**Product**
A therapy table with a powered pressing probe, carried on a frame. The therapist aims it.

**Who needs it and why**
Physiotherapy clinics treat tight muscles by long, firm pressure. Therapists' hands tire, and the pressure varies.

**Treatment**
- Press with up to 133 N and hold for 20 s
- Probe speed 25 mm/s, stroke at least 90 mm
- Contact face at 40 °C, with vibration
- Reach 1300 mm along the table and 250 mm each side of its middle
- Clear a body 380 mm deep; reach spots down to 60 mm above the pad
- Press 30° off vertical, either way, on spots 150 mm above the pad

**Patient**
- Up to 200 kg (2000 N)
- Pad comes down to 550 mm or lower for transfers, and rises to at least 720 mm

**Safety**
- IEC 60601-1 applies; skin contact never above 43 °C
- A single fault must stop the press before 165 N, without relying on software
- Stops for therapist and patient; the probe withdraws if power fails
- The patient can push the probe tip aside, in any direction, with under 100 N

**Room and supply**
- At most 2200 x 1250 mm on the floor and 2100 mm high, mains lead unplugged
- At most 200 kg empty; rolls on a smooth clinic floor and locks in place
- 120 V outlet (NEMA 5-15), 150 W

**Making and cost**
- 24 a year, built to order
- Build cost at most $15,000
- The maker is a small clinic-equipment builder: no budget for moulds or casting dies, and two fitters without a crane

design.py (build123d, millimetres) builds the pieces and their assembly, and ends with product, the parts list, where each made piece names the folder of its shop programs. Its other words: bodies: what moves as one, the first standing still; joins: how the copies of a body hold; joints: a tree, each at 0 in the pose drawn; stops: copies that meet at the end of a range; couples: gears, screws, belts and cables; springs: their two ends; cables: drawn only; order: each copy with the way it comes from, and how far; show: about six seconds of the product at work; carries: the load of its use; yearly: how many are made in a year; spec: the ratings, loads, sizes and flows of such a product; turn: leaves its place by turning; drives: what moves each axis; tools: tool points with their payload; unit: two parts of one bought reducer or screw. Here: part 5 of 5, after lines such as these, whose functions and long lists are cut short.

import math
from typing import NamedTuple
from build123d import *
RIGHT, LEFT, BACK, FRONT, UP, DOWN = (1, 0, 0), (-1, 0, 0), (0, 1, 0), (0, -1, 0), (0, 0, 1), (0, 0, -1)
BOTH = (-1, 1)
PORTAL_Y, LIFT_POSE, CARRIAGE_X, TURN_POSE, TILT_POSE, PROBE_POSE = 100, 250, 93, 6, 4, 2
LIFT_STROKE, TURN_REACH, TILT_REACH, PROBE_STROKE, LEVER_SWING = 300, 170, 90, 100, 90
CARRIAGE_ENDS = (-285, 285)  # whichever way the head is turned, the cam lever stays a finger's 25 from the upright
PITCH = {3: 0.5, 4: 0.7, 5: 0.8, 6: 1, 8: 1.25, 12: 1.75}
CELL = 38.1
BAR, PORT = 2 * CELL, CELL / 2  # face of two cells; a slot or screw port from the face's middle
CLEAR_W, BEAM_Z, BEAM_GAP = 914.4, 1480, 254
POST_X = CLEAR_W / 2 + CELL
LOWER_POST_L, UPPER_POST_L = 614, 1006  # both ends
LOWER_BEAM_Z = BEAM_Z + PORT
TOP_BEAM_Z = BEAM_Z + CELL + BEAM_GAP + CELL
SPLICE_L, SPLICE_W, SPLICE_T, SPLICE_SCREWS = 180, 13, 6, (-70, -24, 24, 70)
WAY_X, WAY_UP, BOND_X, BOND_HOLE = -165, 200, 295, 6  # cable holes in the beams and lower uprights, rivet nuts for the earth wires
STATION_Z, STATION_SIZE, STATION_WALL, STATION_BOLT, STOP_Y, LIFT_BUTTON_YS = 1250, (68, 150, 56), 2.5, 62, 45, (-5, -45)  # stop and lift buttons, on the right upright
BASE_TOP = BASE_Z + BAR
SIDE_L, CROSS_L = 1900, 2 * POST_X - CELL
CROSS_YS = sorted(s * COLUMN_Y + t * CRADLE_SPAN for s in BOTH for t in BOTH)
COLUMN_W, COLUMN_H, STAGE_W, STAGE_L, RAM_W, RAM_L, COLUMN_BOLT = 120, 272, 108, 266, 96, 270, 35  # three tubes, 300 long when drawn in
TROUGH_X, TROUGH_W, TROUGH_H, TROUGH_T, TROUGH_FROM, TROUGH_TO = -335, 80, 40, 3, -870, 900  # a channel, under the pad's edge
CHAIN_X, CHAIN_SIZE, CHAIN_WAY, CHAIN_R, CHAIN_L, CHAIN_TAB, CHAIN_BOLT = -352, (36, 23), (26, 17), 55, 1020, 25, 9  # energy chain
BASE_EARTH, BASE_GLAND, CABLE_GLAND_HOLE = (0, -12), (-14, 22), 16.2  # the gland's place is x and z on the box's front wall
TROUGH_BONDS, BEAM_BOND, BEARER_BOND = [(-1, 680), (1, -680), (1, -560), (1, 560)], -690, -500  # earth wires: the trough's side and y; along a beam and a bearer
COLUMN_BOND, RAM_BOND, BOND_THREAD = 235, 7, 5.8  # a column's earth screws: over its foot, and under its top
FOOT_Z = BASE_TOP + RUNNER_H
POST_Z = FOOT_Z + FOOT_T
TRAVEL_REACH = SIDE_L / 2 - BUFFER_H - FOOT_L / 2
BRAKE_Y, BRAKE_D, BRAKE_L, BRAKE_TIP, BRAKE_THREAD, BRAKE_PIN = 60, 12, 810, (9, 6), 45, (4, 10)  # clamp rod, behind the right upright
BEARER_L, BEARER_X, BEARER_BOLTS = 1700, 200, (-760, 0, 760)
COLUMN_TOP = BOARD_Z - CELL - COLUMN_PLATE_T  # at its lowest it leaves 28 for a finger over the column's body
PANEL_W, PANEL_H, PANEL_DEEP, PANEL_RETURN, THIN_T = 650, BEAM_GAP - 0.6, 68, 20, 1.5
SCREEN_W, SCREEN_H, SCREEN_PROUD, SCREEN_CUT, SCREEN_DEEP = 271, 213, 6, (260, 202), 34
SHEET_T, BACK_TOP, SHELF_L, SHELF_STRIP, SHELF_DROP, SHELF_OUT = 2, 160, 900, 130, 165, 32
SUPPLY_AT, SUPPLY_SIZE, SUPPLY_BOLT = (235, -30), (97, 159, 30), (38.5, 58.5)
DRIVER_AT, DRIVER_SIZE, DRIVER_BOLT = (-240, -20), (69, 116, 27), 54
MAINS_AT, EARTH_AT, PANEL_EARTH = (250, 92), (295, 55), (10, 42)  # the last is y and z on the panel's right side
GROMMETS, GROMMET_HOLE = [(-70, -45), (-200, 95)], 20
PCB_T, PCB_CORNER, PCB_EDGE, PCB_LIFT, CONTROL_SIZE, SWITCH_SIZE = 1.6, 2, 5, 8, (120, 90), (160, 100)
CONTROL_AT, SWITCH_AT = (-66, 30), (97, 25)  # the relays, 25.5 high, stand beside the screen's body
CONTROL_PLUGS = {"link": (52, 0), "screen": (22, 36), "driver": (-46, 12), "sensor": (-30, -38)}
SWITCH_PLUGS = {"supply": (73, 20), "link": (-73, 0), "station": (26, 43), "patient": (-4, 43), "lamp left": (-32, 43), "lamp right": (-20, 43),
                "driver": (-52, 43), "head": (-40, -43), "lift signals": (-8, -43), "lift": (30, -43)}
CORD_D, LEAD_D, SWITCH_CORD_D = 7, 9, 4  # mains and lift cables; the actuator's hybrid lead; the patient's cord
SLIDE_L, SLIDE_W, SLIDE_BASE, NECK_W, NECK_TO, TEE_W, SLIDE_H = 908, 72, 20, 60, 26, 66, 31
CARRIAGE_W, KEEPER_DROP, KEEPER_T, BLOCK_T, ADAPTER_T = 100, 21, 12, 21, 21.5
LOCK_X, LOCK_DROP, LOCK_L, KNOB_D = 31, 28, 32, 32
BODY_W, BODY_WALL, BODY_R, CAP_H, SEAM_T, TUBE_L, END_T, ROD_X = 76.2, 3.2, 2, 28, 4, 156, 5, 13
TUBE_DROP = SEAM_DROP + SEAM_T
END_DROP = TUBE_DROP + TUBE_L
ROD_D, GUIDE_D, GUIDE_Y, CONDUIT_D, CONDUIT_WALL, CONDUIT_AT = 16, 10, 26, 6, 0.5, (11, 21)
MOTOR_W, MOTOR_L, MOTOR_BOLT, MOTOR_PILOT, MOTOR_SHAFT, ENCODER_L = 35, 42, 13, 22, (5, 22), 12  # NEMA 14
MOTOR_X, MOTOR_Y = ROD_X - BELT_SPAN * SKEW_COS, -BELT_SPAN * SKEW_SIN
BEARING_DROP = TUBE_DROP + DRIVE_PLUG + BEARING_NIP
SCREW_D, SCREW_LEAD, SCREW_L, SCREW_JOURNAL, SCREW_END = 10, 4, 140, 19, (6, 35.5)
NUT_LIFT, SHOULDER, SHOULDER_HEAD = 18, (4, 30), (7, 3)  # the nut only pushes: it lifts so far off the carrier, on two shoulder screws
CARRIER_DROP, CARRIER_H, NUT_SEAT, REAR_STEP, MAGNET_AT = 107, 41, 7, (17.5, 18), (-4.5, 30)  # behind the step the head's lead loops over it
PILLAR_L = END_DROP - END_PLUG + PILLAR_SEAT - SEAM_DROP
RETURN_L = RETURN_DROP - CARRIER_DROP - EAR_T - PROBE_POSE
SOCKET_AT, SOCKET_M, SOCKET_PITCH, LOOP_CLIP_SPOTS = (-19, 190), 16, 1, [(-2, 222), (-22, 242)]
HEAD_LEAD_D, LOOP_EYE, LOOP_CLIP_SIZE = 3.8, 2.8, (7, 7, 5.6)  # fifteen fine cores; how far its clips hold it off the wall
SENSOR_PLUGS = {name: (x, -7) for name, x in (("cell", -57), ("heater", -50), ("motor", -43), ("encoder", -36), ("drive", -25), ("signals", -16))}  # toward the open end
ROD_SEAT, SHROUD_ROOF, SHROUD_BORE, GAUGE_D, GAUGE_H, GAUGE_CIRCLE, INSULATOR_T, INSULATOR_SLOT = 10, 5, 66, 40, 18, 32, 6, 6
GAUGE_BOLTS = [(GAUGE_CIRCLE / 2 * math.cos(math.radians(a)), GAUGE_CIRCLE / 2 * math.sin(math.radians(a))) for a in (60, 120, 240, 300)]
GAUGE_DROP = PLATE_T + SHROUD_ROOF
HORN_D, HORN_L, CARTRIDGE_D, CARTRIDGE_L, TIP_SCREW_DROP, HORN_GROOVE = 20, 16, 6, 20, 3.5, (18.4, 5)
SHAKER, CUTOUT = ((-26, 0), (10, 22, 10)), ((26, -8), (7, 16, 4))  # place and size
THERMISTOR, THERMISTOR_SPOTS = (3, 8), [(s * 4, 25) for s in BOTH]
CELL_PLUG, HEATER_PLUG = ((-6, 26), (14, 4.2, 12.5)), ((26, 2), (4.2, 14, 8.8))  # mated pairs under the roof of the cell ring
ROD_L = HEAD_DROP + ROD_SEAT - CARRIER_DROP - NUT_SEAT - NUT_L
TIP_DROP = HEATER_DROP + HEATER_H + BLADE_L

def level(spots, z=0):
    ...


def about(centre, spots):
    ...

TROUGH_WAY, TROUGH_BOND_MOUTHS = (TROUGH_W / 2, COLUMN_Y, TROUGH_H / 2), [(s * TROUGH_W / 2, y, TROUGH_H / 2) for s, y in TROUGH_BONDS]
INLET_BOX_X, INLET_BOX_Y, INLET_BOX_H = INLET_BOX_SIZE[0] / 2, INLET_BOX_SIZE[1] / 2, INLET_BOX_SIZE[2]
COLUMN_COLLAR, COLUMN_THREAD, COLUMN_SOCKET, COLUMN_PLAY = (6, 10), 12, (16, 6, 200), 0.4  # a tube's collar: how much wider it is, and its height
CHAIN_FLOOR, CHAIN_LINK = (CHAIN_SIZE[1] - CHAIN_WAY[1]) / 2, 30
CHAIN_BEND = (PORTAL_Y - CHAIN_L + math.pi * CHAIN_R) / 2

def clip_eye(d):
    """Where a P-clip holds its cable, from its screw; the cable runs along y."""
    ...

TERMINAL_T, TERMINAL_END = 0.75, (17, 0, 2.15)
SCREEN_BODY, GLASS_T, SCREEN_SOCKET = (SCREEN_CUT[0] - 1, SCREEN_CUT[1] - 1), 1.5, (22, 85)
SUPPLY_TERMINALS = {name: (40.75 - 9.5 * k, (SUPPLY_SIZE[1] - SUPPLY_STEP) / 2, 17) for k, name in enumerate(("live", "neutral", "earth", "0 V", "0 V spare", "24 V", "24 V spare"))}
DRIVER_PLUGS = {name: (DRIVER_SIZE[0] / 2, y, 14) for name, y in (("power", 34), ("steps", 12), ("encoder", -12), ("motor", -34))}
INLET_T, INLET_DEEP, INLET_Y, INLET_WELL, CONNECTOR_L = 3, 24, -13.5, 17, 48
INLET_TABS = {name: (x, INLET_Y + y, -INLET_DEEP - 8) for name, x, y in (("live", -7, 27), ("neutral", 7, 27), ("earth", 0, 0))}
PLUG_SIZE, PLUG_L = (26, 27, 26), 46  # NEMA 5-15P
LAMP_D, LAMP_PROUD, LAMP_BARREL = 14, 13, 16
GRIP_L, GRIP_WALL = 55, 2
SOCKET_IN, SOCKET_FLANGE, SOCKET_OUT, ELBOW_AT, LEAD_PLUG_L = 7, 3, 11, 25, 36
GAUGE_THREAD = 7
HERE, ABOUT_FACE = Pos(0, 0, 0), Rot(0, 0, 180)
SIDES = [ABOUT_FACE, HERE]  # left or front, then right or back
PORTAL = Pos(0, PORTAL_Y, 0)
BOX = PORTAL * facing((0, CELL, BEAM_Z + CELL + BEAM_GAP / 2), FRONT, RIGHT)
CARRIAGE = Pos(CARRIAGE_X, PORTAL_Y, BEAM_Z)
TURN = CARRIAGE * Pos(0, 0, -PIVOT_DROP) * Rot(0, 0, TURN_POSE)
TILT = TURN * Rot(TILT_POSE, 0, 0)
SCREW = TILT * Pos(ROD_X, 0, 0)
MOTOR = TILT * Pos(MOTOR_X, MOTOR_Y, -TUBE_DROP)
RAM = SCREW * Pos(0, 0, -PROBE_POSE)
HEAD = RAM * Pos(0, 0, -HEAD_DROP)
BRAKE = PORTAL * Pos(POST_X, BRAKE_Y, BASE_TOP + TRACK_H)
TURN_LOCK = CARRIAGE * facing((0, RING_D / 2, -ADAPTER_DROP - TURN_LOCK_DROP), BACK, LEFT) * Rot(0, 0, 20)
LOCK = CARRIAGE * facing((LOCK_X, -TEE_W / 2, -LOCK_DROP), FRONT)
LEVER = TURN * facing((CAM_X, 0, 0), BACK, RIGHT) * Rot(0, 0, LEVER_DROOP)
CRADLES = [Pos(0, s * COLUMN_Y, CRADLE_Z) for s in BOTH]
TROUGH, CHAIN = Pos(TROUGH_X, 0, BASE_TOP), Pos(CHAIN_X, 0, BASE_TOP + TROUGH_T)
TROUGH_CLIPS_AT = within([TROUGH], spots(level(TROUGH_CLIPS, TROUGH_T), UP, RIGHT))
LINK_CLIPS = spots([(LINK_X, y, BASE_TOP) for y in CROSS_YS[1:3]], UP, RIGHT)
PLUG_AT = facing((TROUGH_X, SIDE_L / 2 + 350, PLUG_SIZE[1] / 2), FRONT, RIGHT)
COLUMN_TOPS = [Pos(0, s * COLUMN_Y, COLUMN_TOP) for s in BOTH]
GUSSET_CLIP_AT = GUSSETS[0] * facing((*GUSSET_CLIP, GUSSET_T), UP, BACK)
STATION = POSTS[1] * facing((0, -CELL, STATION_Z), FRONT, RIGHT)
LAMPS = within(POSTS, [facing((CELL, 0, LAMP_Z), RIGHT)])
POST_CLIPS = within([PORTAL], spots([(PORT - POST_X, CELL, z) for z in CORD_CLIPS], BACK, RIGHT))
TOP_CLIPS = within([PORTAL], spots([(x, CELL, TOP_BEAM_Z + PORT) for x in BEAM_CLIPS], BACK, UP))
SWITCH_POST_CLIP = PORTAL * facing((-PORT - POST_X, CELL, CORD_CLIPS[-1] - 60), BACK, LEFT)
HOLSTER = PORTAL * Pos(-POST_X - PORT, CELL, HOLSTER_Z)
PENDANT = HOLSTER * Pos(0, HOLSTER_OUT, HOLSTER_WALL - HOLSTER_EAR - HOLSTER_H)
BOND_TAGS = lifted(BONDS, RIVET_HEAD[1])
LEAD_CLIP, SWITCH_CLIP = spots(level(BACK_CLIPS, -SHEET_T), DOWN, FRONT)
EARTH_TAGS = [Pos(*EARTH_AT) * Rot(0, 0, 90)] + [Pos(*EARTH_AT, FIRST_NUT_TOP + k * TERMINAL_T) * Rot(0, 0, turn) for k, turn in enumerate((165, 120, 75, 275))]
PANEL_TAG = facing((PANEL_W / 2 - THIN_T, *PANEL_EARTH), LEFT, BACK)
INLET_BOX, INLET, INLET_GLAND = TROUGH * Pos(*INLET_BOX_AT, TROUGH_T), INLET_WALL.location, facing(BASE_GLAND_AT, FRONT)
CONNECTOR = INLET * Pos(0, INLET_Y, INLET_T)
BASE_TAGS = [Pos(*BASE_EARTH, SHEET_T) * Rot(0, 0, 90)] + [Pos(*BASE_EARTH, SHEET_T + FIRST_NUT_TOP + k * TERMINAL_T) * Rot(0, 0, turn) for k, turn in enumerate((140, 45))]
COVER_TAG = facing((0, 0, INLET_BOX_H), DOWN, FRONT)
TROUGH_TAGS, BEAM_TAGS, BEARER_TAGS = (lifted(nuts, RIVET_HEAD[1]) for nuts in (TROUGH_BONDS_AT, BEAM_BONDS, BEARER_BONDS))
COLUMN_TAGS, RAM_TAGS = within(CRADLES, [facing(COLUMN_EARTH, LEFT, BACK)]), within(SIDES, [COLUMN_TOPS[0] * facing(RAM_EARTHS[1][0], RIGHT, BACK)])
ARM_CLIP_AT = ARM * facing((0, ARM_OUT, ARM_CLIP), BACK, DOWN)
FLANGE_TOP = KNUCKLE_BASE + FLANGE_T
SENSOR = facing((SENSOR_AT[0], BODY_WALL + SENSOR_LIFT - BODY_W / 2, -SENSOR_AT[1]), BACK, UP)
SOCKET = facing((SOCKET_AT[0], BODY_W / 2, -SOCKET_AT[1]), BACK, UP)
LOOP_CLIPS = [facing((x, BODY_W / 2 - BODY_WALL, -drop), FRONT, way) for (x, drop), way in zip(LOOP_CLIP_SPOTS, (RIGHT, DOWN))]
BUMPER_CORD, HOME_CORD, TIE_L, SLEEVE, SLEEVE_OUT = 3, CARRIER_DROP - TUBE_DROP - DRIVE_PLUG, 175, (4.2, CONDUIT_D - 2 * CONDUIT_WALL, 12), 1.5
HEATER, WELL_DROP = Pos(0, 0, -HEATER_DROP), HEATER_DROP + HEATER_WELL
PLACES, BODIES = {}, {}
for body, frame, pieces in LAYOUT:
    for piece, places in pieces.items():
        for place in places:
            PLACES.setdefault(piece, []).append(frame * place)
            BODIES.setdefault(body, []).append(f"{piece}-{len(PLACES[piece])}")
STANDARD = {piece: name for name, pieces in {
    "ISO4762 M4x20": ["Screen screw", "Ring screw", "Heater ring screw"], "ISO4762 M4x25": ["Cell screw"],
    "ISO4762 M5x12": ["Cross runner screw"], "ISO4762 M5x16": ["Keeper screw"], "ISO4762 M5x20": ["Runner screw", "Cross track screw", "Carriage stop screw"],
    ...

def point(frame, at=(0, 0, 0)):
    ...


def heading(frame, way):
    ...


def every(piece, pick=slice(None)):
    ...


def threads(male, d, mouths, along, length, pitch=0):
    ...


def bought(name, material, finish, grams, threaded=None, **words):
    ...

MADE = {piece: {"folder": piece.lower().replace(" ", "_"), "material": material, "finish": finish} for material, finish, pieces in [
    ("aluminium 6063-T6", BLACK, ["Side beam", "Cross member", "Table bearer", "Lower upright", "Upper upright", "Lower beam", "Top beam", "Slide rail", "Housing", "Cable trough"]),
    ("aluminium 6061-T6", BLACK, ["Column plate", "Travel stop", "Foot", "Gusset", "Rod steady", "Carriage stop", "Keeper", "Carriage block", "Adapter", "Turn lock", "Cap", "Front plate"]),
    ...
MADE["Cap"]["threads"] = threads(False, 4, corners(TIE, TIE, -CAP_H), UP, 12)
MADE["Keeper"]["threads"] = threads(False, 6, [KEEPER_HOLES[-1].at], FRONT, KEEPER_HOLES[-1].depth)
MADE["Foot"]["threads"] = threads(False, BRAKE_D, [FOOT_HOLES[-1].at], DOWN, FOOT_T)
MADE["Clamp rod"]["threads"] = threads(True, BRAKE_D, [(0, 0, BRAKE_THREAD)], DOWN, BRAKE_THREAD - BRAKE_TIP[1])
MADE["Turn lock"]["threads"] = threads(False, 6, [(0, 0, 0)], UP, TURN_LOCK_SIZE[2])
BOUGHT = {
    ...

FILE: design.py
    "Lead plug": bought("circular connector M16, elbow cable plug with cord grip, 24 contacts, 60 V, 1 A, keyed", "brass", "blackened steel", 40,
                        threads(False, SOCKET_M, [(0, 0, SOCKET_FLANGE)], UP, SOCKET_OUT + 1 - SOCKET_FLANGE, SOCKET_PITCH)),
    "Load cell": bought("flange load cell 250 N, 40 x 18, two separate full bridges 350 ohm, 5 V", "stainless steel", "stainless steel", 110,
                        threads(False, 4, level(GAUGE_BOLTS), DOWN, GAUGE_THREAD) + threads(False, 4, level(GAUGE_BOLTS, -GAUGE_H), UP, GAUGE_THREAD)),
    "Cartridge heater": bought(f"cartridge heater {CARTRIDGE_D} x {CARTRIDGE_L}, 24 V 20 W", "stainless steel", "stainless steel", 3.5),
    "Vibration motor": bought("encapsulated vibration motor 10 x 10 x 22, 24 V 1.5 W", "steel", "nickel", 8),
    "Thermal cut-out": bought("bimetal thermal cut-out 45 C, 2 A, normally closed", "PBT", "white plastic", 1),
    "Thermistor": bought("NTC thermistor probe 10k 1%, B 3950, 3 x 8", "stainless steel", "stainless steel", 0.4),
    "Cell connector": bought("keyed wire-to-wire connector pair, 1.25 mm, 8 pins, 1 A", "PA6", "white plastic", 0.6),
    "Heater connector": bought("keyed wire-to-wire connector pair, 1.25 mm, 7 pins, 1 A", "PA6", "white plastic", 0.5),
}


def pairs(piece, hosts, join, pick=slice(None)):
    """Joins the copies of a piece to their hosts, the same number to each."""
    guests = every(piece, pick)
    return [[guest, hosts[k * len(hosts) // len(guests)], join] for k, guest in enumerate(guests)]


JOINS = [join for piece, hosts, kind in [
    ("Flat end cap", every("Table bearer"), "press"), ("Square end cap", every("Upper upright"), "press"),  # their pegs' ribs are drawn as the ports crush them
    ("Tee nut", ["Table board-1"], "press"),  # four prongs bite into the board and are left off
    ("Table foam", ["Table board-1"], "glue"), ("Table cover", ["Table foam-1"], "glue"), ("Welt", ["Table cover-1"], "sew"),
    ("Touch glass", ["Touchscreen-1"], "glue"), ("Display", ["Touchscreen-1"], "glue"), ("Grommet", ["Back plate-1"], "snap"),
    ("Profile grommet", every("Lower upright") + 2 * ["Lower beam-1"] + ["Top beam-1", "Upper upright-2"] + sorted(2 * every("Upper upright")), "snap"), ("Hole plug", ["Upper upright-1"], "snap"),
    ("Trough grommet", ["Cable trough-1"], "snap"),
    # A rivet nut's knurl cuts through the anodising, and a collar folds out behind the wall; both are left off
    ("Rivet nut", ["Lower beam-1", "Top beam-1"] + len(TROUGH_BONDS) * ["Cable trough-1"] + every("Side beam") + every("Table bearer"), "crimp"),
    # Self-clinching nuts, standoffs and studs sink a serrated rim into the sheet; they are drawn plain
    ("Trough clinch nut", ["Cable trough-1"], "press"), ("Bracket clinch nut", ["Chain bracket-1"], "press"), ("Arm clinch nut", ["Cable arm-1"], "press"),
    ("Panel clinch nut", ["Screen panel-1"], "press"), ("Panel earth stud", ["Screen panel-1", "Inlet cover-1"], "press"), ("Earth stud", ["Back plate-1", "Cable trough-1"], "press"),
    *[(piece, ["Back plate-1"], "press") for piece in ("Plate clinch nut", "Board standoff")], *[(piece, ["Inlet box-1"], "press") for piece in ("Inlet clinch nut", "Cover clinch nut")],
    ("Cord connector", ["Mains inlet-1"], "press"),  # its contact springs hold it
    ("Patient switch", ["Holster-1"], "rests"),
    ("Stop pin", ["Carriage block-1"], "press"), ("Turn pin", ["Turn flange-1"], "press"), ("Tilt pin", every("Knuckle"), "press"), ("Cam pin", ["Cam lever-1"], "press"),
    ("Plate dowel", ["Drive plate-1"], "press"), ("Rod gland", ["Front plate-1"], "press"),
    ("Clamp pin", ["Lever insert-1"], "press"),  # it is 0.01 over its reamed hole, and drawn to size
    # Bushes are sold oversize for their seats, and are drawn at the size that they take there
    ("Turn bush", ["Adapter-1"], "press"), ("Tilt bush", every("Knuckle"), "press"), ("Guide bush", ["Front plate-1"], "press"),
    ("Rod bush", ["Rod gland-1"], "press"), ("Pillar bush", ["Nut carrier-1"], "press"), ("Rod wiper", ["Rod gland-1"], "snap"),
    ("Friction ring", ["Adapter-1"], "glue"), ("Friction disc", ["Knuckle-1"], "glue"), ("Lever grip", ["Cam lever-1"], "glue"),
    *[(piece, ["Nut carrier-1"], "glue") for piece in ("Rod bumper", "Magnet", "Lead tube")], ("Lead sleeve", ["Lead tube-1"], "glue"),
    *[(piece, ["Drive plate-1"], "glue") for piece in ("Pillar", "Home bumper")], ("Loop clip", ["Housing-1"], "glue"),
    *[(piece, ["Cell ring-1"], "glue") for piece in ("Cell connector", "Heater connector")],
    *[(piece, ["Heater ring-1"], "glue") for piece in ("Cartridge heater", "Vibration motor", "Thermal cut-out", "Thermistor")],
    # Medium thread locker, which a key undoes, on whatever turns or shakes
    *[(piece, [f"{host}-1"], "glue") for piece, host in [
        ("Ball knob", "Lock screw"), ("Dome nut", "Clamp stud"), ("Turn nut", "Turn flange"), ("Cap screw", "Mount ring"), ("Cap plug", "Cap"), ("Tie rod", "Cap"), ("Motor screw", "Motor"),
        ("Retainer screw", "Drive plate"), ("Lead socket", "Housing"), ("Bearing nut", "Ball screw"), ("Nut screw", "Ball nut"), ("Carrier set screw", "Nut carrier"),
        ("Head set screw", "Head plate"), ("Plate plug", "Head plate"), ("Ring screw", "Cell ring"), ("Ring plug", "Cell ring"), ("Cell screw", "Load cell"), ("Heater ring screw", "Load cell")]],
    ("Flange screw", ["Knuckle-1"], "glue"), ("Mount screw", ["Knuckle-2"], "glue"), ("Tie nut", every("Tie rod"), "glue"), ("Pulley screw", ["Motor pulley-1", "Screw pulley-1"], "glue"),
    ("Sensor screw", every("Board spacer"), "glue"), ("Spacer screw", every("Board spacer"), "glue"),
] for join in pairs(piece, hosts, kind)]


def joint(name, kind, on, moves, frame, axis, **words):
    return {"name": name, "type": kind, "on": on, "moves": moves, "at": point(frame), "axis": heading(frame, axis), **words}


def either_way(reach, pose):
    return [-reach - pose, reach - pose]


LIFT_RANGE, PROBE_RANGE = [-LIFT_POSE, LIFT_STROKE - LIFT_POSE], [-PROBE_POSE, PROBE_STROKE - PROBE_POSE]
TRAVEL_RANGE, CARRIAGE_RANGE, STAGE_RANGE = either_way(TRAVEL_REACH, PORTAL_Y), [end - CARRIAGE_X for end in CARRIAGE_ENDS], [end / 2 for end in LIFT_RANGE]
TURN_RANGE, TILT_RANGE = either_way(TURN_REACH, TURN_POSE), either_way(TILT_REACH, TILT_POSE)
CLAMP_SWING, KNOB_SWING, TURN_SWING, STAGES = 90, 180, 60, ("front stage", "rear stage")
# Turn: the springs leave a drag of 3 N m; 45 N on the turn lever raise it to 22 N m.
# Tilt: the shut cam presses with 1500 N, which takes 65 N at the grip and holds 23 N m at a friction of 0.2, 34 N m at 0.3: 55 N or more across the retracted tip.
# It has no teeth, so that a patient can push the probe aside. Open, 540 N are left, and their 8 N m or more carry the actuator at any angle.
JOINTS = [
    joint("lift", "slide", "base", "table", COLUMN_TOPS[0], UP, range=LIFT_RANGE),
    *[joint(stage, "slide", "base", stage, place, UP, range=STAGE_RANGE) for stage, place in zip(STAGES, PLACES["Column stage"])],
    joint("travel", "slide", "base", "portal", PORTAL * Pos(POST_X, 0, FOOT_Z), BACK, range=TRAVEL_RANGE, after={"travel clamp": CLAMP_SWING}, holds_by=["Clamp rod-1", "Track-2"]),
    joint("travel clamp", "screw", "portal", "clamp lever", BRAKE, UP, pitch=PITCH[BRAKE_D], range=[0, CLAMP_SWING]),  # a quarter turn frees the portal; it would unscrew further
    joint("carriage", "slide", "portal", "carriage", CARRIAGE * Pos(0, 0, -LOCK_DROP), RIGHT, range=CARRIAGE_RANGE, after={"carriage lock": KNOB_SWING}, holds_by=["Lock screw-1", "Slide rail-1"]),
    joint("carriage lock", "screw", "carriage", "lock knob", LOCK, UP, pitch=PITCH[6], range=[0, 360 * (CARRIAGE_W - TEE_W) / 2 / PITCH[6]], comes_out=True),  # half a turn frees the carriage
    joint("turn", "hinge", "carriage", "swivel", TURN * Pos(0, 0, FLANGE_TOP), UP, range=TURN_RANGE, after={"turn lock": TURN_SWING}, holds_by=["Turn lever-1", "Turn flange-1"]),
    joint("turn lock", "screw", "carriage", "turn lever", TURN_LOCK, UP, pitch=PITCH[6], range=[0, TURN_SWING]),  # a sixth of a turn frees the swivel; it would unscrew further
    joint("tilt lock", "hinge", "swivel", "cam lever", LEVER, DOWN, range=[0, LEVER_SWING], holds_by=["Cam lever-1", "Cam seat-1"]),  # only friction keeps the stud with the upper knuckle
    joint("tilt", "hinge", "swivel", "actuator", TURN, RIGHT, range=TILT_RANGE, after={"tilt lock": LEVER_SWING}, holds_by=["Friction disc-1", "Knuckle-2"]),
    joint("probe", "slide", "actuator", "nut", SCREW * Pos(0, 0, -END_DROP), DOWN, range=PROBE_RANGE),
    joint("finger relief", "slide", "nut", "ram", RAM * Pos(0, 0, -CARRIER_DROP - NUT_SEAT), DOWN, range=[0, NUT_LIFT]),
    joint("screw", "hinge", "actuator", "screw", SCREW * Pos(0, 0, -BEARING_DROP), UP),
    joint("motor", "hinge", "actuator", "rotor", MOTOR, UP),
]
STOPS = [{"joint": name, "at": at, "between": between} for name, at, between in [
    *[("lift", end, ["Column ram-1", "Column stage-1"]) for end in LIFT_RANGE],
    *[(stage, end, [f"Column stage-{k}", f"Column body-{k}"]) for k, stage in enumerate(STAGES, 1) for end in STAGE_RANGE],
    ("travel", TRAVEL_RANGE[0], ["Foot-2", "Travel buffer-3"]), ("travel", TRAVEL_RANGE[1], ["Foot-2", "Travel buffer-4"]),
    ("carriage", CARRIAGE_RANGE[0], ["Stop pin-1", "Carriage buffer-1"]), ("carriage", CARRIAGE_RANGE[1], ["Stop pin-2", "Carriage buffer-2"]),
    *[("turn", end, ["Turn pin-1", "Adapter-1"]) for end in TURN_RANGE],
    *[("tilt", end, ["Tilt pin-2", "Knuckle-1"]) for end in TILT_RANGE],
    *[("tilt lock", end, ["Cam lever-1", "Clamp stud-1"]) for end in (0, LEVER_SWING)],
    ("probe", PROBE_RANGE[0], ["Nut carrier-1", "Home bumper-1"]), ("probe", PROBE_RANGE[1], ["Rod bumper-1", "Rod bush-1"]),
    ("finger relief", 0, ["Nut carrier-1", "Ball nut-1"]), ("finger relief", NUT_LIFT, ["Nut carrier-1", "Nut screw-1"]),
]]


# ---- Cables

def via(body, frame, *stations):
    """Points of a cable, each (x, y, z, direction), in a frame on a body."""
    return [[body, point(frame, (x, y, z)), heading(frame, way)] for x, y, z, way in stations]


def in_box(*stations):
    return via("portal", BOX, *stations)


def on_portal(*stations):
    return via("portal", PORTAL, *stations)


def in_actuator(*stations):
    return via("actuator", TILT, *stations)


def clipped(body, clip, d, way):
    return via(body, clip, (*clip_eye(d), way))


def cable(d, colour, *runs):
    return {"d": d, "finish": f"{colour} rubber", "through": [station for run in runs for station in run]}


PLUG_TOP = PCB_LIFT + PCB_T + 7
ABOVE = PLUG_TOP + 11  # the level at which leads cross the boards


def switch_plug(name, way):
    return *about(SWITCH_AT, [SWITCH_PLUGS[name]])[0], PLUG_TOP, way


def control_plug(name, way):
    return *about(CONTROL_AT, [CONTROL_PLUGS[name]])[0], PLUG_TOP, way


def driver_plug(name, way):
    return *(Pos(*DRIVER_AT) * Pos(DRIVER_PLUGS[name])).position, way


def supply_terminal(name, way):
    return *(Pos(*SUPPLY_AT) * Pos(SUPPLY_TERMINALS[name])).position, way


def in_inlet_box(*stations):
    return via("base", INLET_BOX, *stations)


def inlet_tab(name):
    return *(INLET * Pos(INLET_TABS[name])).position, FRONT


def earth_wire(body, start, end, *between):
    """From one ring terminal to another."""
    return cable(WIRE_D, "green", via(body, start, (*TERMINAL_END, RIGHT)), *between, via(body, end, (*TERMINAL_END, LEFT)))


def earth_tag(k, way):
    return via("portal", BOX * EARTH_TAGS[k], (*TERMINAL_END, way))


def sensor_plug(name, way):
    return via("actuator", TILT * SENSOR, (*SENSOR_PLUGS[name], PCB_T + 6, way))


def through_chain(x, inset=0):
    """From the portal's end of the energy chain to its fixed end."""
    low, high = CHAIN_SIZE[1] / 2, CHAIN_SIZE[1] / 2 + 2 * CHAIN_R
    return (via("portal", CHAIN, (x, PORTAL_Y - inset, high, FRONT))
            + via("base", CHAIN, (x, CHAIN_BEND, high, FRONT), (x, CHAIN_BEND - CHAIN_R, low + CHAIN_R, DOWN), (x, CHAIN_BEND, low, BACK), (x, -inset, low, BACK)))


def plug_end(plug, way):
    """Where the wires leave one of the head's connectors, at the end that looks that way."""
    (x, y), (w, length, height) = plug
    return x + way[0] * w / 2, y + way[1] * length / 2, -GAUGE_DROP - 0.75 * height


HALF_GAP, BEHIND, WIRE_D = BEAM_GAP / 2, -SHEET_T - 14, 2.4
SPLIT, LIFT_SPLIT = (*GROMMETS[0], 10), (50, -65, 24)  # where the cores of the hybrid lead and of the lift cable part
BASE_SPLIT, MAINS_SPLIT = (BASE_GLAND[0], 14 - INLET_BOX_Y, BASE_GLAND[1]), (*MAINS_AT, 14)  # and those of the mains cable
CHAIN_TOP, SLOT_RUN = BASE_TOP + TROUGH_T + 2 * CHAIN_R + CHAIN_SIZE[1] / 2, CROSS_YS[0] + PORT
SOCKET_BACK, HEAD_SPLIT = (SOCKET_AT[0] - 5, BODY_W / 2 - SOCKET_IN, -SOCKET_AT[1]), (-30, 10, -LOOP_CLIP_SPOTS[1][1])  # the leads pass left of the rear spring
TUBE_FOOT, LOOP_DROP = (*CONDUIT_AT, -GAUGE_DROP - SLEEVE_OUT), CARRIER_DROP + REAR_STEP[1] - SLEEVE_OUT

# Mains: 120 V, 2 A, through the inlet's fuses and switch on the base, then by a fixed, chain-rated cable to the supply. Its earth goes to the trough's stud, and from there to
#   the inlet's cover, the cross members (by toothed slot nuts), both side beams, both columns, the table's bearers, and the portal's stud with supply, screen panel and both beams.
# 24 V, 6.5 A, from the supply to the switching board, and through the link lead to the controller and the touchscreen (0.5 A) and the lamps (30 mA).
# Switched 24 V, behind two force-guided relays in series and a soft start. Each coil lies in series with a contact of its own in the stop button (station cable) and in the
# patient's switch (patient's cord), and is held in by a channel of its own. That drops it and latches above 147 N or 42 C, on a broken wire, a low 5 V rail or a silent processor:
#   stepper driver 0.7 A, by the driver's power lead; without it the return springs draw the probe back;
#   heater 0.83 A behind its cut-out and vibration motor 0.06 A, each on a transistor, by the hybrid lead, the sensor board and the head lead;
#   both lifting columns 4 A, by the lift cable and the link, never during a treatment. They rise only while this rail is live, the up button is held and the processor,
#   which reads their height and fault signals by the same cable, allows it.
# Rescue 24 V, 4 A, behind a third force-guided relay and a soft start, lowers the table after a trip: only with both stops released, the down button held and the processor's leave.
# 5 V, 0.5 A, from each of the controller's two regulators, by the hybrid lead and the sensor board. Channel A: processor, Hall switches, one bridge of the load cell and
#   one thermistor. Channel B: watchdog, the other bridge and the other thermistor.
# The stepper (0.8 A a phase) and its encoder (5 V from the driver) reach the driver by the hybrid lead and the sensor board. There is no brake and no fan.
# The hybrid lead uses 22 of its plug's 24 contacts: 4 for the stepper, 6 for the encoder, 9 for the sensors and 3 for heater and vibration motor.
CABLES = [
    cable(CHAIN_SIZE[1], "black", through_chain(0, CHAIN_TAB / 2 + CHAIN_LINK)),  # the energy chain round mains cable and lift cable; its links are drawn as one round run
    cable(CORD_D, "black", via("base", INLET_BOX * CONNECTOR, (0, 0, CONNECTOR_L, UP)),
          via("base", HERE, (TROUGH_X, SIDE_L / 2 + 80, 120, (0, 1, -4)), (TROUGH_X, SIDE_L / 2 + 200, CORD_D / 2, BACK)), via("base", PLUG_AT, (0, 0, PLUG_L, DOWN))),
    *[cable(WIRE_D, colour, in_inlet_box(inlet_tab(core), (*BASE_SPLIT, FRONT))) for core, colour in (("live", "black"), ("neutral", "white"))],
    cable(WIRE_D, "green", in_inlet_box(inlet_tab("earth")), via("base", INLET_BOX * BASE_TAGS[0], (*TERMINAL_END, LEFT))),
    cable(WIRE_D, "green", via("base", INLET_BOX * BASE_TAGS[1], (*TERMINAL_END, RIGHT)), in_inlet_box((-23, 6, 20, UP), (-22, -10, 30, FRONT), (*BASE_SPLIT, FRONT))),
    earth_wire("base", INLET_BOX * BASE_TAGS[2], INLET_BOX * COVER_TAG, in_inlet_box((23, 8, 20, UP), (22, -20, 36, FRONT), (10, -36, 52, UP))),  # with slack to lift the cover
    cable(CORD_D, "black", in_box((*MAINS_SPLIT, DOWN), (*MAINS_AT, -32, DOWN), (MAINS_AT[0], MAINS_AT[1] + 40, -72, BACK), (MAINS_AT[0] - 30, HALF_GAP + 45, -40, (-1, 0, 1))),
          *[clipped("portal", clip, CORD_D, FRONT) for clip in TOP_CLIPS[::-1]], on_portal((50 - POST_X, CELL + 6, TOP_BEAM_Z, (-3, 0, -1))),
          *[clipped("portal", clip, CORD_D, BACK) for clip in POST_CLIPS[::-1]],
          on_portal((20 - POST_X, 60, 500, (1, 1, -4)), (59 - POST_X, 75, 385, DOWN), (CHAIN_X - 43, 70, CHAIN_TOP, RIGHT), (CHAIN_X - 5, 25, CHAIN_TOP, FRONT)), through_chain(-5),
          *[clipped("base", clip, CORD_D, BACK) for clip in TROUGH_CLIPS_AT[:2]], via("base", INLET_BOX * INLET_GLAND, (0, 0, 25, DOWN)), in_inlet_box((*BASE_SPLIT, BACK))),
    *[cable(WIRE_D, colour, in_box((*MAINS_SPLIT, UP), (supply_terminal(core, DOWN)[0], 66, 42, FRONT), supply_terminal(core, DOWN))) for core, colour in (("live", "black"), ("neutral", "white"))],
    cable(WIRE_D, "green", in_box((*MAINS_SPLIT, UP), (EARTH_AT[0] - 15, 92, 30, (1, 0, -1))), earth_tag(0, LEFT)),
    earth_wire("base", TROUGH_TAGS[0], BEAM_TAGS[0], via("base", HERE, (TROUGH_X - 75, -SLOT_RUN - 4, BASE_TOP - 10, (-2, 0, -1)))),
    earth_wire("base", TROUGH_TAGS[1], BEAM_TAGS[1], via("base", HERE, *[(x, SLOT_RUN + y, BASE_TOP - PORT, RIGHT) for x, y in ((-260, 7), (-220, -7), (410, -7), (450, 7))])),  # in a cross member's slot
    *[earth_wire("base", start, end, via("base", cradle, (-200, 0, COLUMN_BOND - 25, RIGHT), (-90, 45, COLUMN_BOND, RIGHT))) for start, end, cradle in zip(TROUGH_TAGS[2:], COLUMN_TAGS, CRADLES)],
    *[earth_wire("table", start, end, via("table", side, (100, BEARER_BOND - 30, COLUMN_TOP - RAM_BOND, (1, 1, 0)))) for start, end, side in zip(RAM_TAGS, BEARER_TAGS, SIDES)],
    cable(WIRE_D, "green", earth_tag(1, RIGHT), in_box((SUPPLY_AT[0] + 24, 58, 20, UP), supply_terminal("earth", DOWN))),
    cable(WIRE_D, "green", earth_tag(2, RIGHT), in_box((274, 84, 22, UP), (280, 100, 52, RIGHT), (310, 95, 54, FRONT)),
          via("portal", BOX * PANEL_TAG, (*TERMINAL_END, LEFT))),  # with slack to open the panel
    cable(WIRE_D, "green", earth_tag(3, RIGHT), in_box((290, 108, 14, LEFT), (BOND_X - 40, 118, 30, (0, 1, 1))), via("portal", BOND_TAGS[1], (*TERMINAL_END, LEFT))),
    cable(WIRE_D, "green", earth_tag(4, RIGHT), in_box((EARTH_AT[0], -100, 10, FRONT), (BOND_X - 40, -118, 30, (0, -1, 1))), via("portal", BOND_TAGS[0], (*TERMINAL_END, LEFT))),
    *[cable(WIRE_D, colour, in_box(supply_terminal(pole, UP), (195, 45 + y, 40, LEFT), (switch_plug("supply", DOWN)[0], SWITCH_AT[1] + SWITCH_PLUGS["supply"][1] + y, PLUG_TOP, (-1, 0, -1))))
      for pole, colour, y in (("24 V", "red", -2.5), ("0 V", "black", 2.5))],
    cable(3, "grey", in_box(switch_plug("link", UP), (0, SWITCH_AT[1], ABOVE, LEFT), control_plug("link", DOWN))),
    cable(4, "grey", in_box(control_plug("screen", UP), (-25, 80, ABOVE - 4, RIGHT), (*SCREEN_SOCKET, PANEL_DEEP - SCREEN_DEEP, (1, 0, 1)))),
    cable(3, "grey", in_box(control_plug("driver", UP), (-140, 30, ABOVE, LEFT), driver_plug("steps", LEFT))),
    cable(4, "black", in_box(switch_plug("driver", UP), (0, 84, ABOVE - 6, LEFT), (-140, 84, 20, LEFT), driver_plug("power", LEFT))),
    cable(5.5, "grey", in_box(switch_plug("station", UP), (140, 80, ABOVE, RIGHT), (178, 20, 46, FRONT), (172, -70, 42, FRONT), (-WAY_X, -HALF_GAP + 4, CELL, FRONT)),
          on_portal((30 - WAY_X, 0, LOWER_BEAM_Z - 6, RIGHT), (CLEAR_W / 2, 0, LOWER_BEAM_Z, RIGHT), (POST_X, 0, LOWER_BEAM_Z - 38, DOWN), (POST_X, 0, STATION_Z + 38, DOWN)),
          via("portal", STATION, (0, 0, -2, UP), (0, STOP_Y - 19, 17, BACK))),  # eight cores: both stop contacts and both lift buttons
    *[cable(1.5, "grey", via("portal", STATION, (s * 3, STOP_Y - 19, 12, FRONT), (s * 8, y + 20, 10, FRONT), (s * 5, y, STATION_SIZE[2] - 32, UP))) for y in LIFT_BUTTON_YS for s in BOTH],
    cable(SWITCH_CORD_D, "grey", in_box(switch_plug("patient", UP), (50, 100, ABOVE - 4, LEFT), (-160, 98, 22, LEFT), (*GROMMETS[1], 0, DOWN), (-235, 94, BEHIND, LEFT)),
          clipped("portal", BOX * SWITCH_CLIP, SWITCH_CORD_D, BACK), in_box((-PANEL_W / 2, HALF_GAP + 20, -8, LEFT), (30 - POST_X, HALF_GAP + 20, -14, LEFT)),
          clipped("portal", SWITCH_POST_CLIP, SWITCH_CORD_D, FRONT), via("portal", HOLSTER, (18, 16, 0, DOWN), (15, 16, -170, DOWN), (8, 40, -230, BACK), (0, 60, -170, UP)),
          via("portal", PENDANT, (0, 0, 0, UP))),  # its coils are left off
    *[cable(3, "black", in_box(switch_plug(f"lamp {side}", UP), (20, 108 + 3 * s, ABOVE - 2, LEFT), (WAY_X + 25, 108 + 3 * s, CELL - 8, LEFT), (WAY_X + 2 * s, HALF_GAP, CELL, BACK),
                               (WAY_X + 25 * s, HALF_GAP + PORT, CELL, (s, 0, 0))), via("portal", lamp, (0, 0, -BAR, UP), (0, 0, -LAMP_BARREL, UP)))
      for side, s, lamp in zip(("left", "right"), BOTH, LAMPS)],
    cable(3, "grey", in_box(switch_plug("lift signals", UP), (72, -40, ABOVE, FRONT), (*LIFT_SPLIT, LEFT))),
    cable(5, "black", in_box(switch_plug("lift", FRONT), (*LIFT_SPLIT, LEFT))),
    cable(CORD_D, "black", in_box((*LIFT_SPLIT, LEFT), (WAY_X + 50, -75, 26, LEFT), (WAY_X, -HALF_GAP + 4, CELL, FRONT)),
          on_portal((WAY_X - 30, 0, LOWER_BEAM_Z - 6, LEFT), (-CLEAR_W / 2, 0, LOWER_BEAM_Z, LEFT), (-POST_X, 0, LOWER_BEAM_Z - 38, DOWN), (-POST_X, 0, POST_Z + WAY_UP + 38, DOWN),
                    (-CLEAR_W / 2, 0, POST_Z + WAY_UP, RIGHT), (30 - CLEAR_W / 2, -25, POST_Z + WAY_UP - 50, DOWN)), clipped("portal", GUSSET_CLIP_AT, CORD_D, FRONT),
          on_portal((CHAIN_X - 43, 110, CHAIN_TOP, RIGHT), (CHAIN_X + 5, 55, CHAIN_TOP, FRONT)), through_chain(5), *[clipped("base", clip, CORD_D, BACK) for clip in TROUGH_CLIPS_AT[2:]],
          via("base", TROUGH, (*TROUGH_WAY, RIGHT)), via("base", CRADLES[1], (-COLUMN_W / 2 - COLUMN_SOCKET[1], 0, COLUMN_SOCKET[2], RIGHT))),
    cable(CORD_D, "black", via("base", CRADLES[0], (COLUMN_W / 2 + COLUMN_SOCKET[1], 0, COLUMN_SOCKET[2], RIGHT)), *[clipped("base", clip, CORD_D, BACK) for clip in LINK_CLIPS],
          via("base", CRADLES[1], (COLUMN_W / 2 + COLUMN_SOCKET[1], 0, COLUMN_SOCKET[2], LEFT))),
    *[cable(3.5, "black", in_box(driver_plug(name, RIGHT), (-110, y, 22, RIGHT), (*SPLIT, DOWN))) for name, y in (("motor", -52), ("encoder", -38))],
    cable(3, "grey", in_box(control_plug("sensor", UP), (-82, -25, ABOVE, FRONT), (*SPLIT, DOWN))),
    cable(3, "black", in_box(switch_plug("head", UP), (0, -35, ABOVE, LEFT), (*SPLIT, DOWN))),
    cable(LEAD_D, "black", in_box((*SPLIT, DOWN), (GROMMETS[0][0] + 30, GROMMETS[0][1], -30, RIGHT)), clipped("portal", BOX * LEAD_CLIP, LEAD_D, FRONT),
          in_box((260, -60, BEHIND, RIGHT), (305, -110, BEHIND, FRONT), (260, -SHELF_DROP + SHEET_T + LEAD_D / 2, BEHIND, LEFT)), clipped("carriage", CARRIAGE * ARM_CLIP_AT, LEAD_D, BACK),
          via("carriage", CARRIAGE, (-16, 105, 0, DOWN), (8, 175, -80, (1, 3, -3)), (24, 220, -160, DOWN), (12, 160, -220, FRONT)),
          via("actuator", TILT * SOCKET, (LEAD_PLUG_L + 15, 0, ELBOW_AT, LEFT), (LEAD_PLUG_L, 0, ELBOW_AT, LEFT))),
    *[cable(3.5, "grey", in_actuator((*SOCKET_BACK, FRONT), (SOCKET_BACK[0], 10, SOCKET_BACK[2] - 2 * s, FRONT)), sensor_plug(name, DOWN)) for name, s in zip(("drive", "signals"), BOTH)],
    cable(3, "black", in_actuator((MOTOR_X - 15, MOTOR_Y - 8, -TUBE_DROP - MOTOR_L, DOWN), (-31, -8, -205, DOWN)), sensor_plug("motor", DOWN)),
    cable(3, "grey", in_actuator((MOTOR_X + 8, MOTOR_Y, -TUBE_DROP - MOTOR_L - ENCODER_L, DOWN), (-5, -4, -200, DOWN)), sensor_plug("encoder", DOWN)),
    *[cable(3, "black", sensor_plug(name, UP), in_actuator((*HEAD_SPLIT, BACK))) for name in ("cell", "heater")],
    # The head's lead is clipped to the wall behind the spring, rolls in a loop over the guide rod's end, and passes down its tube to two connectors in the cell ring
    cable(HEAD_LEAD_D, "black", in_actuator((*HEAD_SPLIT, BACK)), *[via("actuator", TILT * clip, (0, 0, LOOP_EYE, BACK)) for clip in LOOP_CLIPS[::-1]],
          via("ram", RAM, (LOOP_CLIP_SPOTS[0][0] - ROD_X, BODY_W / 2 - BODY_WALL - LOOP_EYE, -LOOP_DROP, UP), (*CONDUIT_AT, -LOOP_DROP, DOWN)), via("ram", HEAD, (*TUBE_FOOT, DOWN))),
    cable(3, "grey", via("ram", HEAD, (*TUBE_FOOT, DOWN), (*plug_end(CELL_PLUG, RIGHT), LEFT))),
    cable(3, "grey", via("ram", HEAD, (*plug_end(CELL_PLUG, LEFT), LEFT), (-16, 9, -GAUGE_DROP - GAUGE_H / 2, (1, -1, 0)))),
    cable(3, "black", via("ram", HEAD, (*TUBE_FOOT, DOWN), (19, 19, -33, (1, -1, 0)), (*plug_end(HEATER_PLUG, BACK), FRONT))),
    *[cable(0.8, colour, via("ram", HEAD, (*plug_end(HEATER_PLUG, FRONT), FRONT), *stations)) for colour, *stations in [
        *[("white", (27, -8, -36, DOWN), (26, 8, -40, BACK), (14, 23, -41, LEFT), (x + 0.7 * s, y, -WELL_DROP, DOWN)) for x, y in THERMISTOR_SPOTS for s in BOTH],
        *[(colour, (0, s - 25, -36, LEFT), (SHAKER[0][0] + 2 * s, SHAKER[0][1] - 6, -WELL_DROP, DOWN)) for colour, s in zip(("red", "blue"), BOTH)],
        ("red", (CUTOUT[0][0], CUTOUT[0][1] - 5, -WELL_DROP, DOWN)),
        ("black", (26, -9, -36, DOWN), (22, 1, 3 - WELL_DROP, LEFT), (0, 1, -WELL_DROP - 2, DOWN))]],
    cable(0.8, "red", via("ram", HEAD, (CUTOUT[0][0], CUTOUT[0][1] + 5, -WELL_DROP, UP), (15, -1, 3 - WELL_DROP, LEFT), (0, -1, -WELL_DROP - 2, DOWN))),
]


# ---- Order of assembly

def put(piece, way=UP, travel=30, pick=slice(None), also=()):
    """Steps for the copies of a piece. Each comes from a direction in its own coordinates; those that come the same way share a step."""
    steps = {}
    for k in range(len(PLACES[piece]))[pick]:
        steps.setdefault(tuple(heading(PLACES[piece][k], way)), []).extend(f"{name}-{k + 1}" for name in (piece, *also))
    return [{"put": names, "from": list(direction), "travel": travel} for direction, names in steps.items()]


def screw_in(*pieces, pick=slice(None)):
    return [step for piece in pieces for step in put(piece, UP, float(STANDARD[piece].split("x")[-1]) + 2 if "x" in STANDARD[piece] else 25, pick)]


def slide_in(piece, way, travel, pick=slice(None)):
    """Slot nuts run in from a bar's end."""
    return [{"put": every(piece, pick), "from": list(way), "travel": travel}]


def group(name, *steps):
    return [{"group": name, "steps": [step for some in steps for step in some]}]


def fit(name, way, travel, frame=HERE):
    return [{"put": [f"@{name}"], "from": heading(frame, way), "travel": travel}]


def nth(first, last=None):
    """Copies by their numbers."""
    return slice(first - 1, last or first)


def earthed(terminals, nut):
    """Ring terminals go onto a stud, and a washer and a nut over them."""
    return [step for k in terminals for step in put("Ring terminal", pick=nth(k))] + put("Earth washer", pick=nth(nut)) + screw_in("Earth nut", pick=nth(nut))


ORDER = [step for steps in [
    put("Side beam", pick=nth(1)), put("Cross member"),
    slide_in("Cross member slot nut", RIGHT, CROSS_L), slide_in("Trough slot nut", RIGHT, CROSS_L), slide_in("Clip slot nut", RIGHT, CROSS_L, nth(1, 2)),
    put("Side beam", BACK, pick=nth(2)), slide_in("Guard slot nut", BACK, SIDE_L), screw_in("Cross member screw"), slide_in("Side beam slot nut", BACK, SIDE_L),
    # The right track is tightened now. The left one hangs on its end screws until the finished portal has been run along it and has drawn it parallel.
    [{"put": every("Track") + every("Runner"), "from": list(UP), "travel": 40}], screw_in("Track screw", pick=nth(7, 14)), screw_in("Track screw", pick=nth(1)),
    [{"put": every("Castor plate"), "from": list(DOWN), "travel": 20}], screw_in("Castor plate screw"),
    put("Castor fork", DOWN, also=["Castor wheel"]), screw_in("Castor nut"),
    put("Column cradle", DOWN, 20), screw_in("Cradle screw"), put("Column body", UP, 200, also=["Column stage", "Column ram"]), screw_in("Column foot screw"),
    group("inlet box", put("Inlet box"), put("Inlet clinch nut"), put("Cover clinch nut"), put("Cable gland", pick=nth(2)), put("Gland nut", UP, 12, nth(2)), put("Mains inlet", UP, 40), screw_in("Inlet screw")),
    group("inlet cover", put("Inlet cover"), put("Panel earth stud", DOWN, pick=nth(2)), earthed([12], 6)),
    group("trough", put("Cable trough"), put("Trough clinch nut"), put("Earth stud", DOWN, pick=nth(2)), put("Trough grommet", UP, 10),
          put("Rivet nut", UP, 12, nth(3, 6)), put("Ring terminal", pick=nth(13, 16)), screw_in("Bond screw", pick=nth(3, 6))),
    put("Rivet nut", UP, 12, nth(7, 8)), put("Ring terminal", pick=nth(17, 20)), put("Ring terminal", pick=nth(23, 24)), screw_in("Bond screw", pick=nth(7, 8)), screw_in("Column earth screw"),
    fit("trough", UP, 40), screw_in("Trough screw"),
    fit("inlet box", UP, 50), screw_in("Inlet box screw"), earthed([9], 4), earthed([10, 11], 5), fit("inlet cover", UP, 75), screw_in("Cover screw"),
    put("Cord clip", pick=nth(1, 6)), screw_in("Clip screw", pick=nth(1, 4)), screw_in("Long clip screw", pick=nth(1, 2)),
    put("Travel stop"), screw_in("Travel stop screw"), put("Travel buffer", UP, 12), put("Rail guard", RIGHT, 20), screw_in("Guard screw"),
    *[group(f"{side} leg", put("Foot", pick=nth(k + 1)), put("Lower upright", pick=nth(k + 1)), screw_in("Foot screw", pick=nth(4 * k + 1, 4 * k + 4))) + fit(f"{side} leg", UP, 30)
      for k, side in enumerate(("left", "right"))],
    screw_in("Runner screw"), slide_in("Gusset slot nut", UP, LOWER_POST_L), put("Gusset", UP, 12), screw_in("Gusset foot screw", "Gusset post screw"),
    group("chain bracket", put("Chain bracket"), put("Bracket clinch nut")), fit("chain bracket", RIGHT, 20), screw_in("Bracket screw"),
    put("Chain end"), screw_in("Chain screw"), put("Cord clip", pick=nth(7)), screw_in("Clip screw", pick=nth(5)),
    slide_in("Clip slot nut", UP, LOWER_POST_L, nth(3)), put("Splice bar", RIGHT, SPLICE_L), screw_in("Lower splice screw"), put("Column plate"), screw_in("Column head screw"),
    group("table top", put("Table board"), put("Tee nut"), put("Table bearer", BACK), screw_in("Table screw"), slide_in("Bearer slot nut", BACK, BEARER_L),
          put("Rivet nut", UP, 12, nth(9, 10)), put("Ring terminal", pick=nth(21, 22)), screw_in("Bond screw", pick=nth(9, 10)),
          put("Flat end cap", UP, 12), put("Table foam"), put("Table cover", UP, 120), put("Welt"), put("Staple", UP, 12)),
    fit("table top", UP, 50), screw_in("Bearer screw"),

    group("adapter", put("Adapter"), put("Turn bush"), put("Friction ring", DOWN)),
    group("lower knuckle", put("Knuckle", pick=nth(2)), put("Tilt pin", pick=nth(2)), put("Tilt bush", DOWN, pick=nth(2)), put("Mount ring", DOWN), screw_in("Mount screw")),
    group("cam", put("Clamp stud"), put("Cam seat", DOWN, 100), put("Cam lever", (2, -1, 0)), put("Cam pin"), put("Lever grip", RIGHT, GRIP_L)),
    group("swivel", put("Knuckle", pick=nth(1)), put("Tilt pin", pick=nth(1)), put("Tilt bush", DOWN, pick=nth(1)), put("Friction disc", UP, 40),
          put("Turn flange"), screw_in("Flange screw"), put("Turn pin"), fit("adapter", UP, 45), put("Turn washer"),
          [{"put": [name], "from": list(UP), "travel": 25} for name in every("Turn spring")], screw_in("Turn nut"), fit("lower knuckle", RIGHT, 80, TURN), fit("cam", RIGHT, 100, TURN),
          [{"put": [name], "from": heading(TURN, LEFT), "travel": 25} for name in every("Tilt spring")], put("Tilt washer"), screw_in("Dome nut"),
          put("Turn lock"), screw_in("Turn lock screw"), put("Turn lever")),
    group("block", put("Carriage block"), put("Stop pin")),
    group("cable arm", put("Cable arm"), put("Arm clinch nut")),
    *[group(f"{side} upright", put("Upper upright", pick=nth(k + 1)), put("Profile grommet", UP, 10, nth(2 * k + 7, 2 * k + 8))) for k, side in enumerate(("left", "right"))],
    group("top beam", put("Top beam"), put("Rivet nut", UP, 12, nth(2)), put("Ring terminal", pick=nth(2)), screw_in("Bond screw", pick=nth(2))),
    group("bridge", put("Lower beam"), slide_in("Rail slot nut", RIGHT, CLEAR_W), put("Slide rail", FRONT), screw_in("Rail screw"),
          put("Cross track"), screw_in("Cross track screw"), slide_in("Cross runner", RIGHT, CLEAR_W / 2), put("Carriage stop", DOWN), screw_in("Carriage stop screw"), put("Carriage buffer", UP, 12),
          fit("block", DOWN, 30), screw_in("Cross runner screw"), put("Keeper", BACK), screw_in("Keeper screw"), put("Lock screw"), put("Ball knob"),
          put("Rivet nut", UP, 12, nth(1)), put("Ring terminal", pick=nth(1)), screw_in("Bond screw", pick=nth(1)), fit("left upright", LEFT, 30), fit("top beam", RIGHT, 30),
          slide_in("Box slot nut", RIGHT, CLEAR_W), slide_in("Clip slot nut", RIGHT, CLEAR_W, nth(7, 8)), fit("right upright", RIGHT, 30), screw_in("Beam screw"),
          slide_in("Steady slot nut", UP, UPPER_POST_L), slide_in("Station slot nut", UP, UPPER_POST_L), slide_in("Holster slot nut", UP, UPPER_POST_L),
          slide_in("Clip slot nut", UP, UPPER_POST_L, nth(4, 6)), put("Square end cap", UP, 12), put("Lamp", UP, 20)),
    fit("bridge", UP, SPLICE_L), screw_in("Upper splice screw"), screw_in("Track screw", pick=nth(2, 6)), put("Profile grommet", UP, 10, nth(1, 6)), put("Hole plug", UP, 10),
    fit("swivel", DOWN, 30), put("Block screw", UP, 200),
    put("Rod steady"), screw_in("Steady screw"), put("Clamp rod", UP, BRAKE_L), put("Lever insert", also=["Clamp lever"]), put("Clamp pin"),
    put("Station box"), screw_in("Station screw"), group("station lid", [{"put": every("Station lid") + every("Lift button")}], put("Stop button"), put("Stop contacts", DOWN)),
    fit("station lid", FRONT, 60), screw_in("Lid screw"),

    group("electrics", put("Back plate"), put("Plate clinch nut"), put("Board standoff", DOWN), put("Earth stud", DOWN, pick=nth(1)), put("Grommet"),
          put("Power supply"), screw_in("Supply screw"), put("Motor driver"), screw_in("Driver screw"), put("Cable gland", pick=nth(1)), put("Gland nut", UP, 12, nth(1)),
          put("Controller board"), put("Switching board"), screw_in("Board screw"), earthed([3], 1), earthed([4, 5, 6, 7], 2)),
    fit("electrics", BACK, 80), screw_in("Box screw"),
    group("screen", put("Screen panel"), put("Panel clinch nut", UP, 10), put("Panel earth stud", DOWN, pick=nth(1)), put("Touchscreen", UP, 40, also=["Touch glass", "Display"]),
          put("Screen clamp", BACK, 12), screw_in("Screen screw"), earthed([8], 3)),
    fit("screen", FRONT, 80), screw_in("Panel screw"), fit("cable arm", BACK, 30), screw_in("Arm screw"),

    group("rods", put("Nut carrier"), put("Pillar bush"), put("Ball nut", UP, 150, also=["Ball screw"]), put("Nut screw", UP, CARRIER_H), put("Push rod", DOWN, 120), put("Guide rod", DOWN, 40),
          put("Lead tube", DOWN, 40), screw_in("Carrier set screw"), put("Rod bumper", DOWN, ROD_L), put("Lead sleeve", UP, 12), put("Magnet")),
    group("sensor board", put("Sensor board"), put("Board spacer"), screw_in("Sensor screw")),
    group("housing", put("Housing"), fit("sensor board", UP, TUBE_L, TILT), screw_in("Spacer screw"), put("Lead socket"), put("Loop clip", UP, 10)),
    group("front plate", put("Front plate"), put("Rod gland", DOWN), put("Rod bush"), put("Rod wiper", DOWN), put("Guide bush")),
    group("heater", put("Heater ring"), put("Cartridge heater", UP, 40), put("Vibration motor"), put("Thermal cut-out"), put("Thermistor"), put("Thermal spacer")),
    group("head", put("Cell ring"), put("Head plate"), screw_in("Ring screw", "Ring plug", "Plate plug"), put("Load cell", DOWN), screw_in("Cell screw")),
    group("actuator", put("Drive plate"), put("Plate dowel"), *[put("Bearing outer ring", DOWN, pick=nth(k), also=["Bearing inner ring"]) for k in (1, 2)],
          put("Bearing retainer", DOWN), screw_in("Retainer screw"), put("Motor", DOWN, also=["Motor rotor"]), screw_in("Motor screw"),
          put("Home bumper", DOWN), fit("rods", DOWN, PILLAR_L, TILT), put("Bearing spacer"), put("Bearing nut"),
          put("Return spring", DOWN, PILLAR_L), put("Pillar", DOWN, PILLAR_L),  # a mandrel through plate and ear guides each spring until its pillar has pushed the mandrel out
          put("Motor pulley"), put("Screw pulley", DOWN), screw_in("Pulley screw"),
          [{"put": ["Belt-1"], "in_place": "wound"}],  # the endless belt goes on together with both pulleys, and the motor is drawn back in its slots
          put("Cap", UP, 40), put("Tie rod", UP, 15), fit("housing", DOWN, 234, TILT),
          fit("front plate", DOWN, 74, TILT), screw_in("Tie nut"),  # before it, the leads of motor, encoder and head are plugged into the sensor board through the open end
          fit("head", DOWN, 25, TILT), screw_in("Head set screw", "Cap plug"), put("Cell connector", DOWN), put("Heater connector", DOWN),
          fit("heater", DOWN, 30, HEAD), screw_in("Heater ring screw")),
    fit("actuator", DOWN, 20, TILT), screw_in("Cap screw"), put("Applicator", DOWN), put("Applicator screw", UP, 60),
    put("Lead plug", UP, 15), put("Lead clip"), put("Cord clip", pick=nth(8, 12)), put("Switch clip"), screw_in("Clip screw", pick=nth(6, 8)), screw_in("Long clip screw", pick=nth(3, 8)),
    put("Holster", BACK), put("Holster washer"), screw_in("Holster screw"), put("Patient switch", UP, 50), put("Cord connector"), put("Mains plug", BACK),
] for step in steps]

product = {
    "name": "Pressure therapy robot",
    "yearly": 24,
    "pieces": {**MADE, **BOUGHT},
    "bodies": BODIES,
    "joins": JOINS,
    "joints": JOINTS,
    "stops": STOPS,
    "couples": [{"follows": "screw", "drive": "probe", "ratio": 360 / SCREW_LEAD, "between": ["Ball screw-1", "Ball nut-1"], "unit": True},
                {"follows": "motor", "drive": "screw", "between": ["Motor pulley-1", "Screw pulley-1"], "belt": "Belt-1"},
                *[{"follows": stage, "drive": "lift", "ratio": 0.5, "between": [f"Column stage-{k}", f"Column ram-{k}"], "unit": True} for k, stage in enumerate(STAGES, 1)]],
    "springs": [{"copy": copy, "from": ["actuator", point(place)], "to": ["ram", point(place, (0, 0, RETURN_L))]} for copy, place in zip(every("Return spring"), PLACES["Return spring"])],
    # The stepper stalls at 0.23 N m, which is 325 N at the screw and 33 N in the belt; at 375 rpm it gives 0.18 N m. Less the springs' 45 to 76 N, 179 to 280 N reach the load cell.
    # Without power, detent, wiper and weight hold the probe out with 38 N, so the springs draw it right home from anywhere.
    # The gland's nose closes to 25 above the cell screws, room for a finger. A flat hand there lifts the nut off the carrier: the motor pulls no nearer than 41, where the nut meets the retainer's screws, and the springs close the rest with 51 N at most.
    "drives": [{"joint": "probe", "by": ["Motor-1", "Motor rotor-1"], "rated": 255, "peak": 325, "speed": 25, "brake": False},
               {"joint": "lift", "by": ["Column body-1", "Column ram-1"], "rated": 4000, "peak": 4000, "speed": 8, "brake": True}],  # both columns; their brake is a self-locking worm
    "tools": [{"on": "Applicator-1", "at": point(HEAD, (0, 0, -TIP_DROP)), "payload_kg": 13.6}],
    "cables": CABLES,
    "order": ORDER,
    "carries": [{"on": ["Table cover-1"], "newtons": 2000}],
    "show": [{"move": {"travel clamp": CLAMP_SWING, "carriage lock": KNOB_SWING, "turn lock": TURN_SWING, "tilt lock": LEVER_SWING, "probe": PROBE_RANGE[0]}, "seconds": 0.6},
             {"move": {"travel": -380, "carriage": -260, "lift": -160}, "seconds": 1.6},
             {"move": {"turn": 55, "tilt": 22, "lift": -40}, "seconds": 1},
             {"move": {"travel clamp": 0, "carriage lock": 0, "turn lock": 0, "tilt lock": 0}, "seconds": 0.5},
             {"move": {"probe": PROBE_RANGE[1]}, "seconds": 1.5},
             {"light": True, "seconds": 0.6},
             {"move": {"probe": PROBE_RANGE[0]}, "seconds": 1}],
    "spec": {"grams": 145000,  # an estimate: 60 kg of robot, 60 kg of lifting table, and 25 kg for the tracked base that joins them
             "volts": 120, "watts": 150, "hot": {"Cartridge heater-1": 45},  # its sheath, with ring and blade held at 40
             "loads": [{"on": "Applicator-1", "newtons": 133, "way": heading(HEAD, UP), "at": point(HEAD, (0, 0, -TIP_DROP))}]},
}
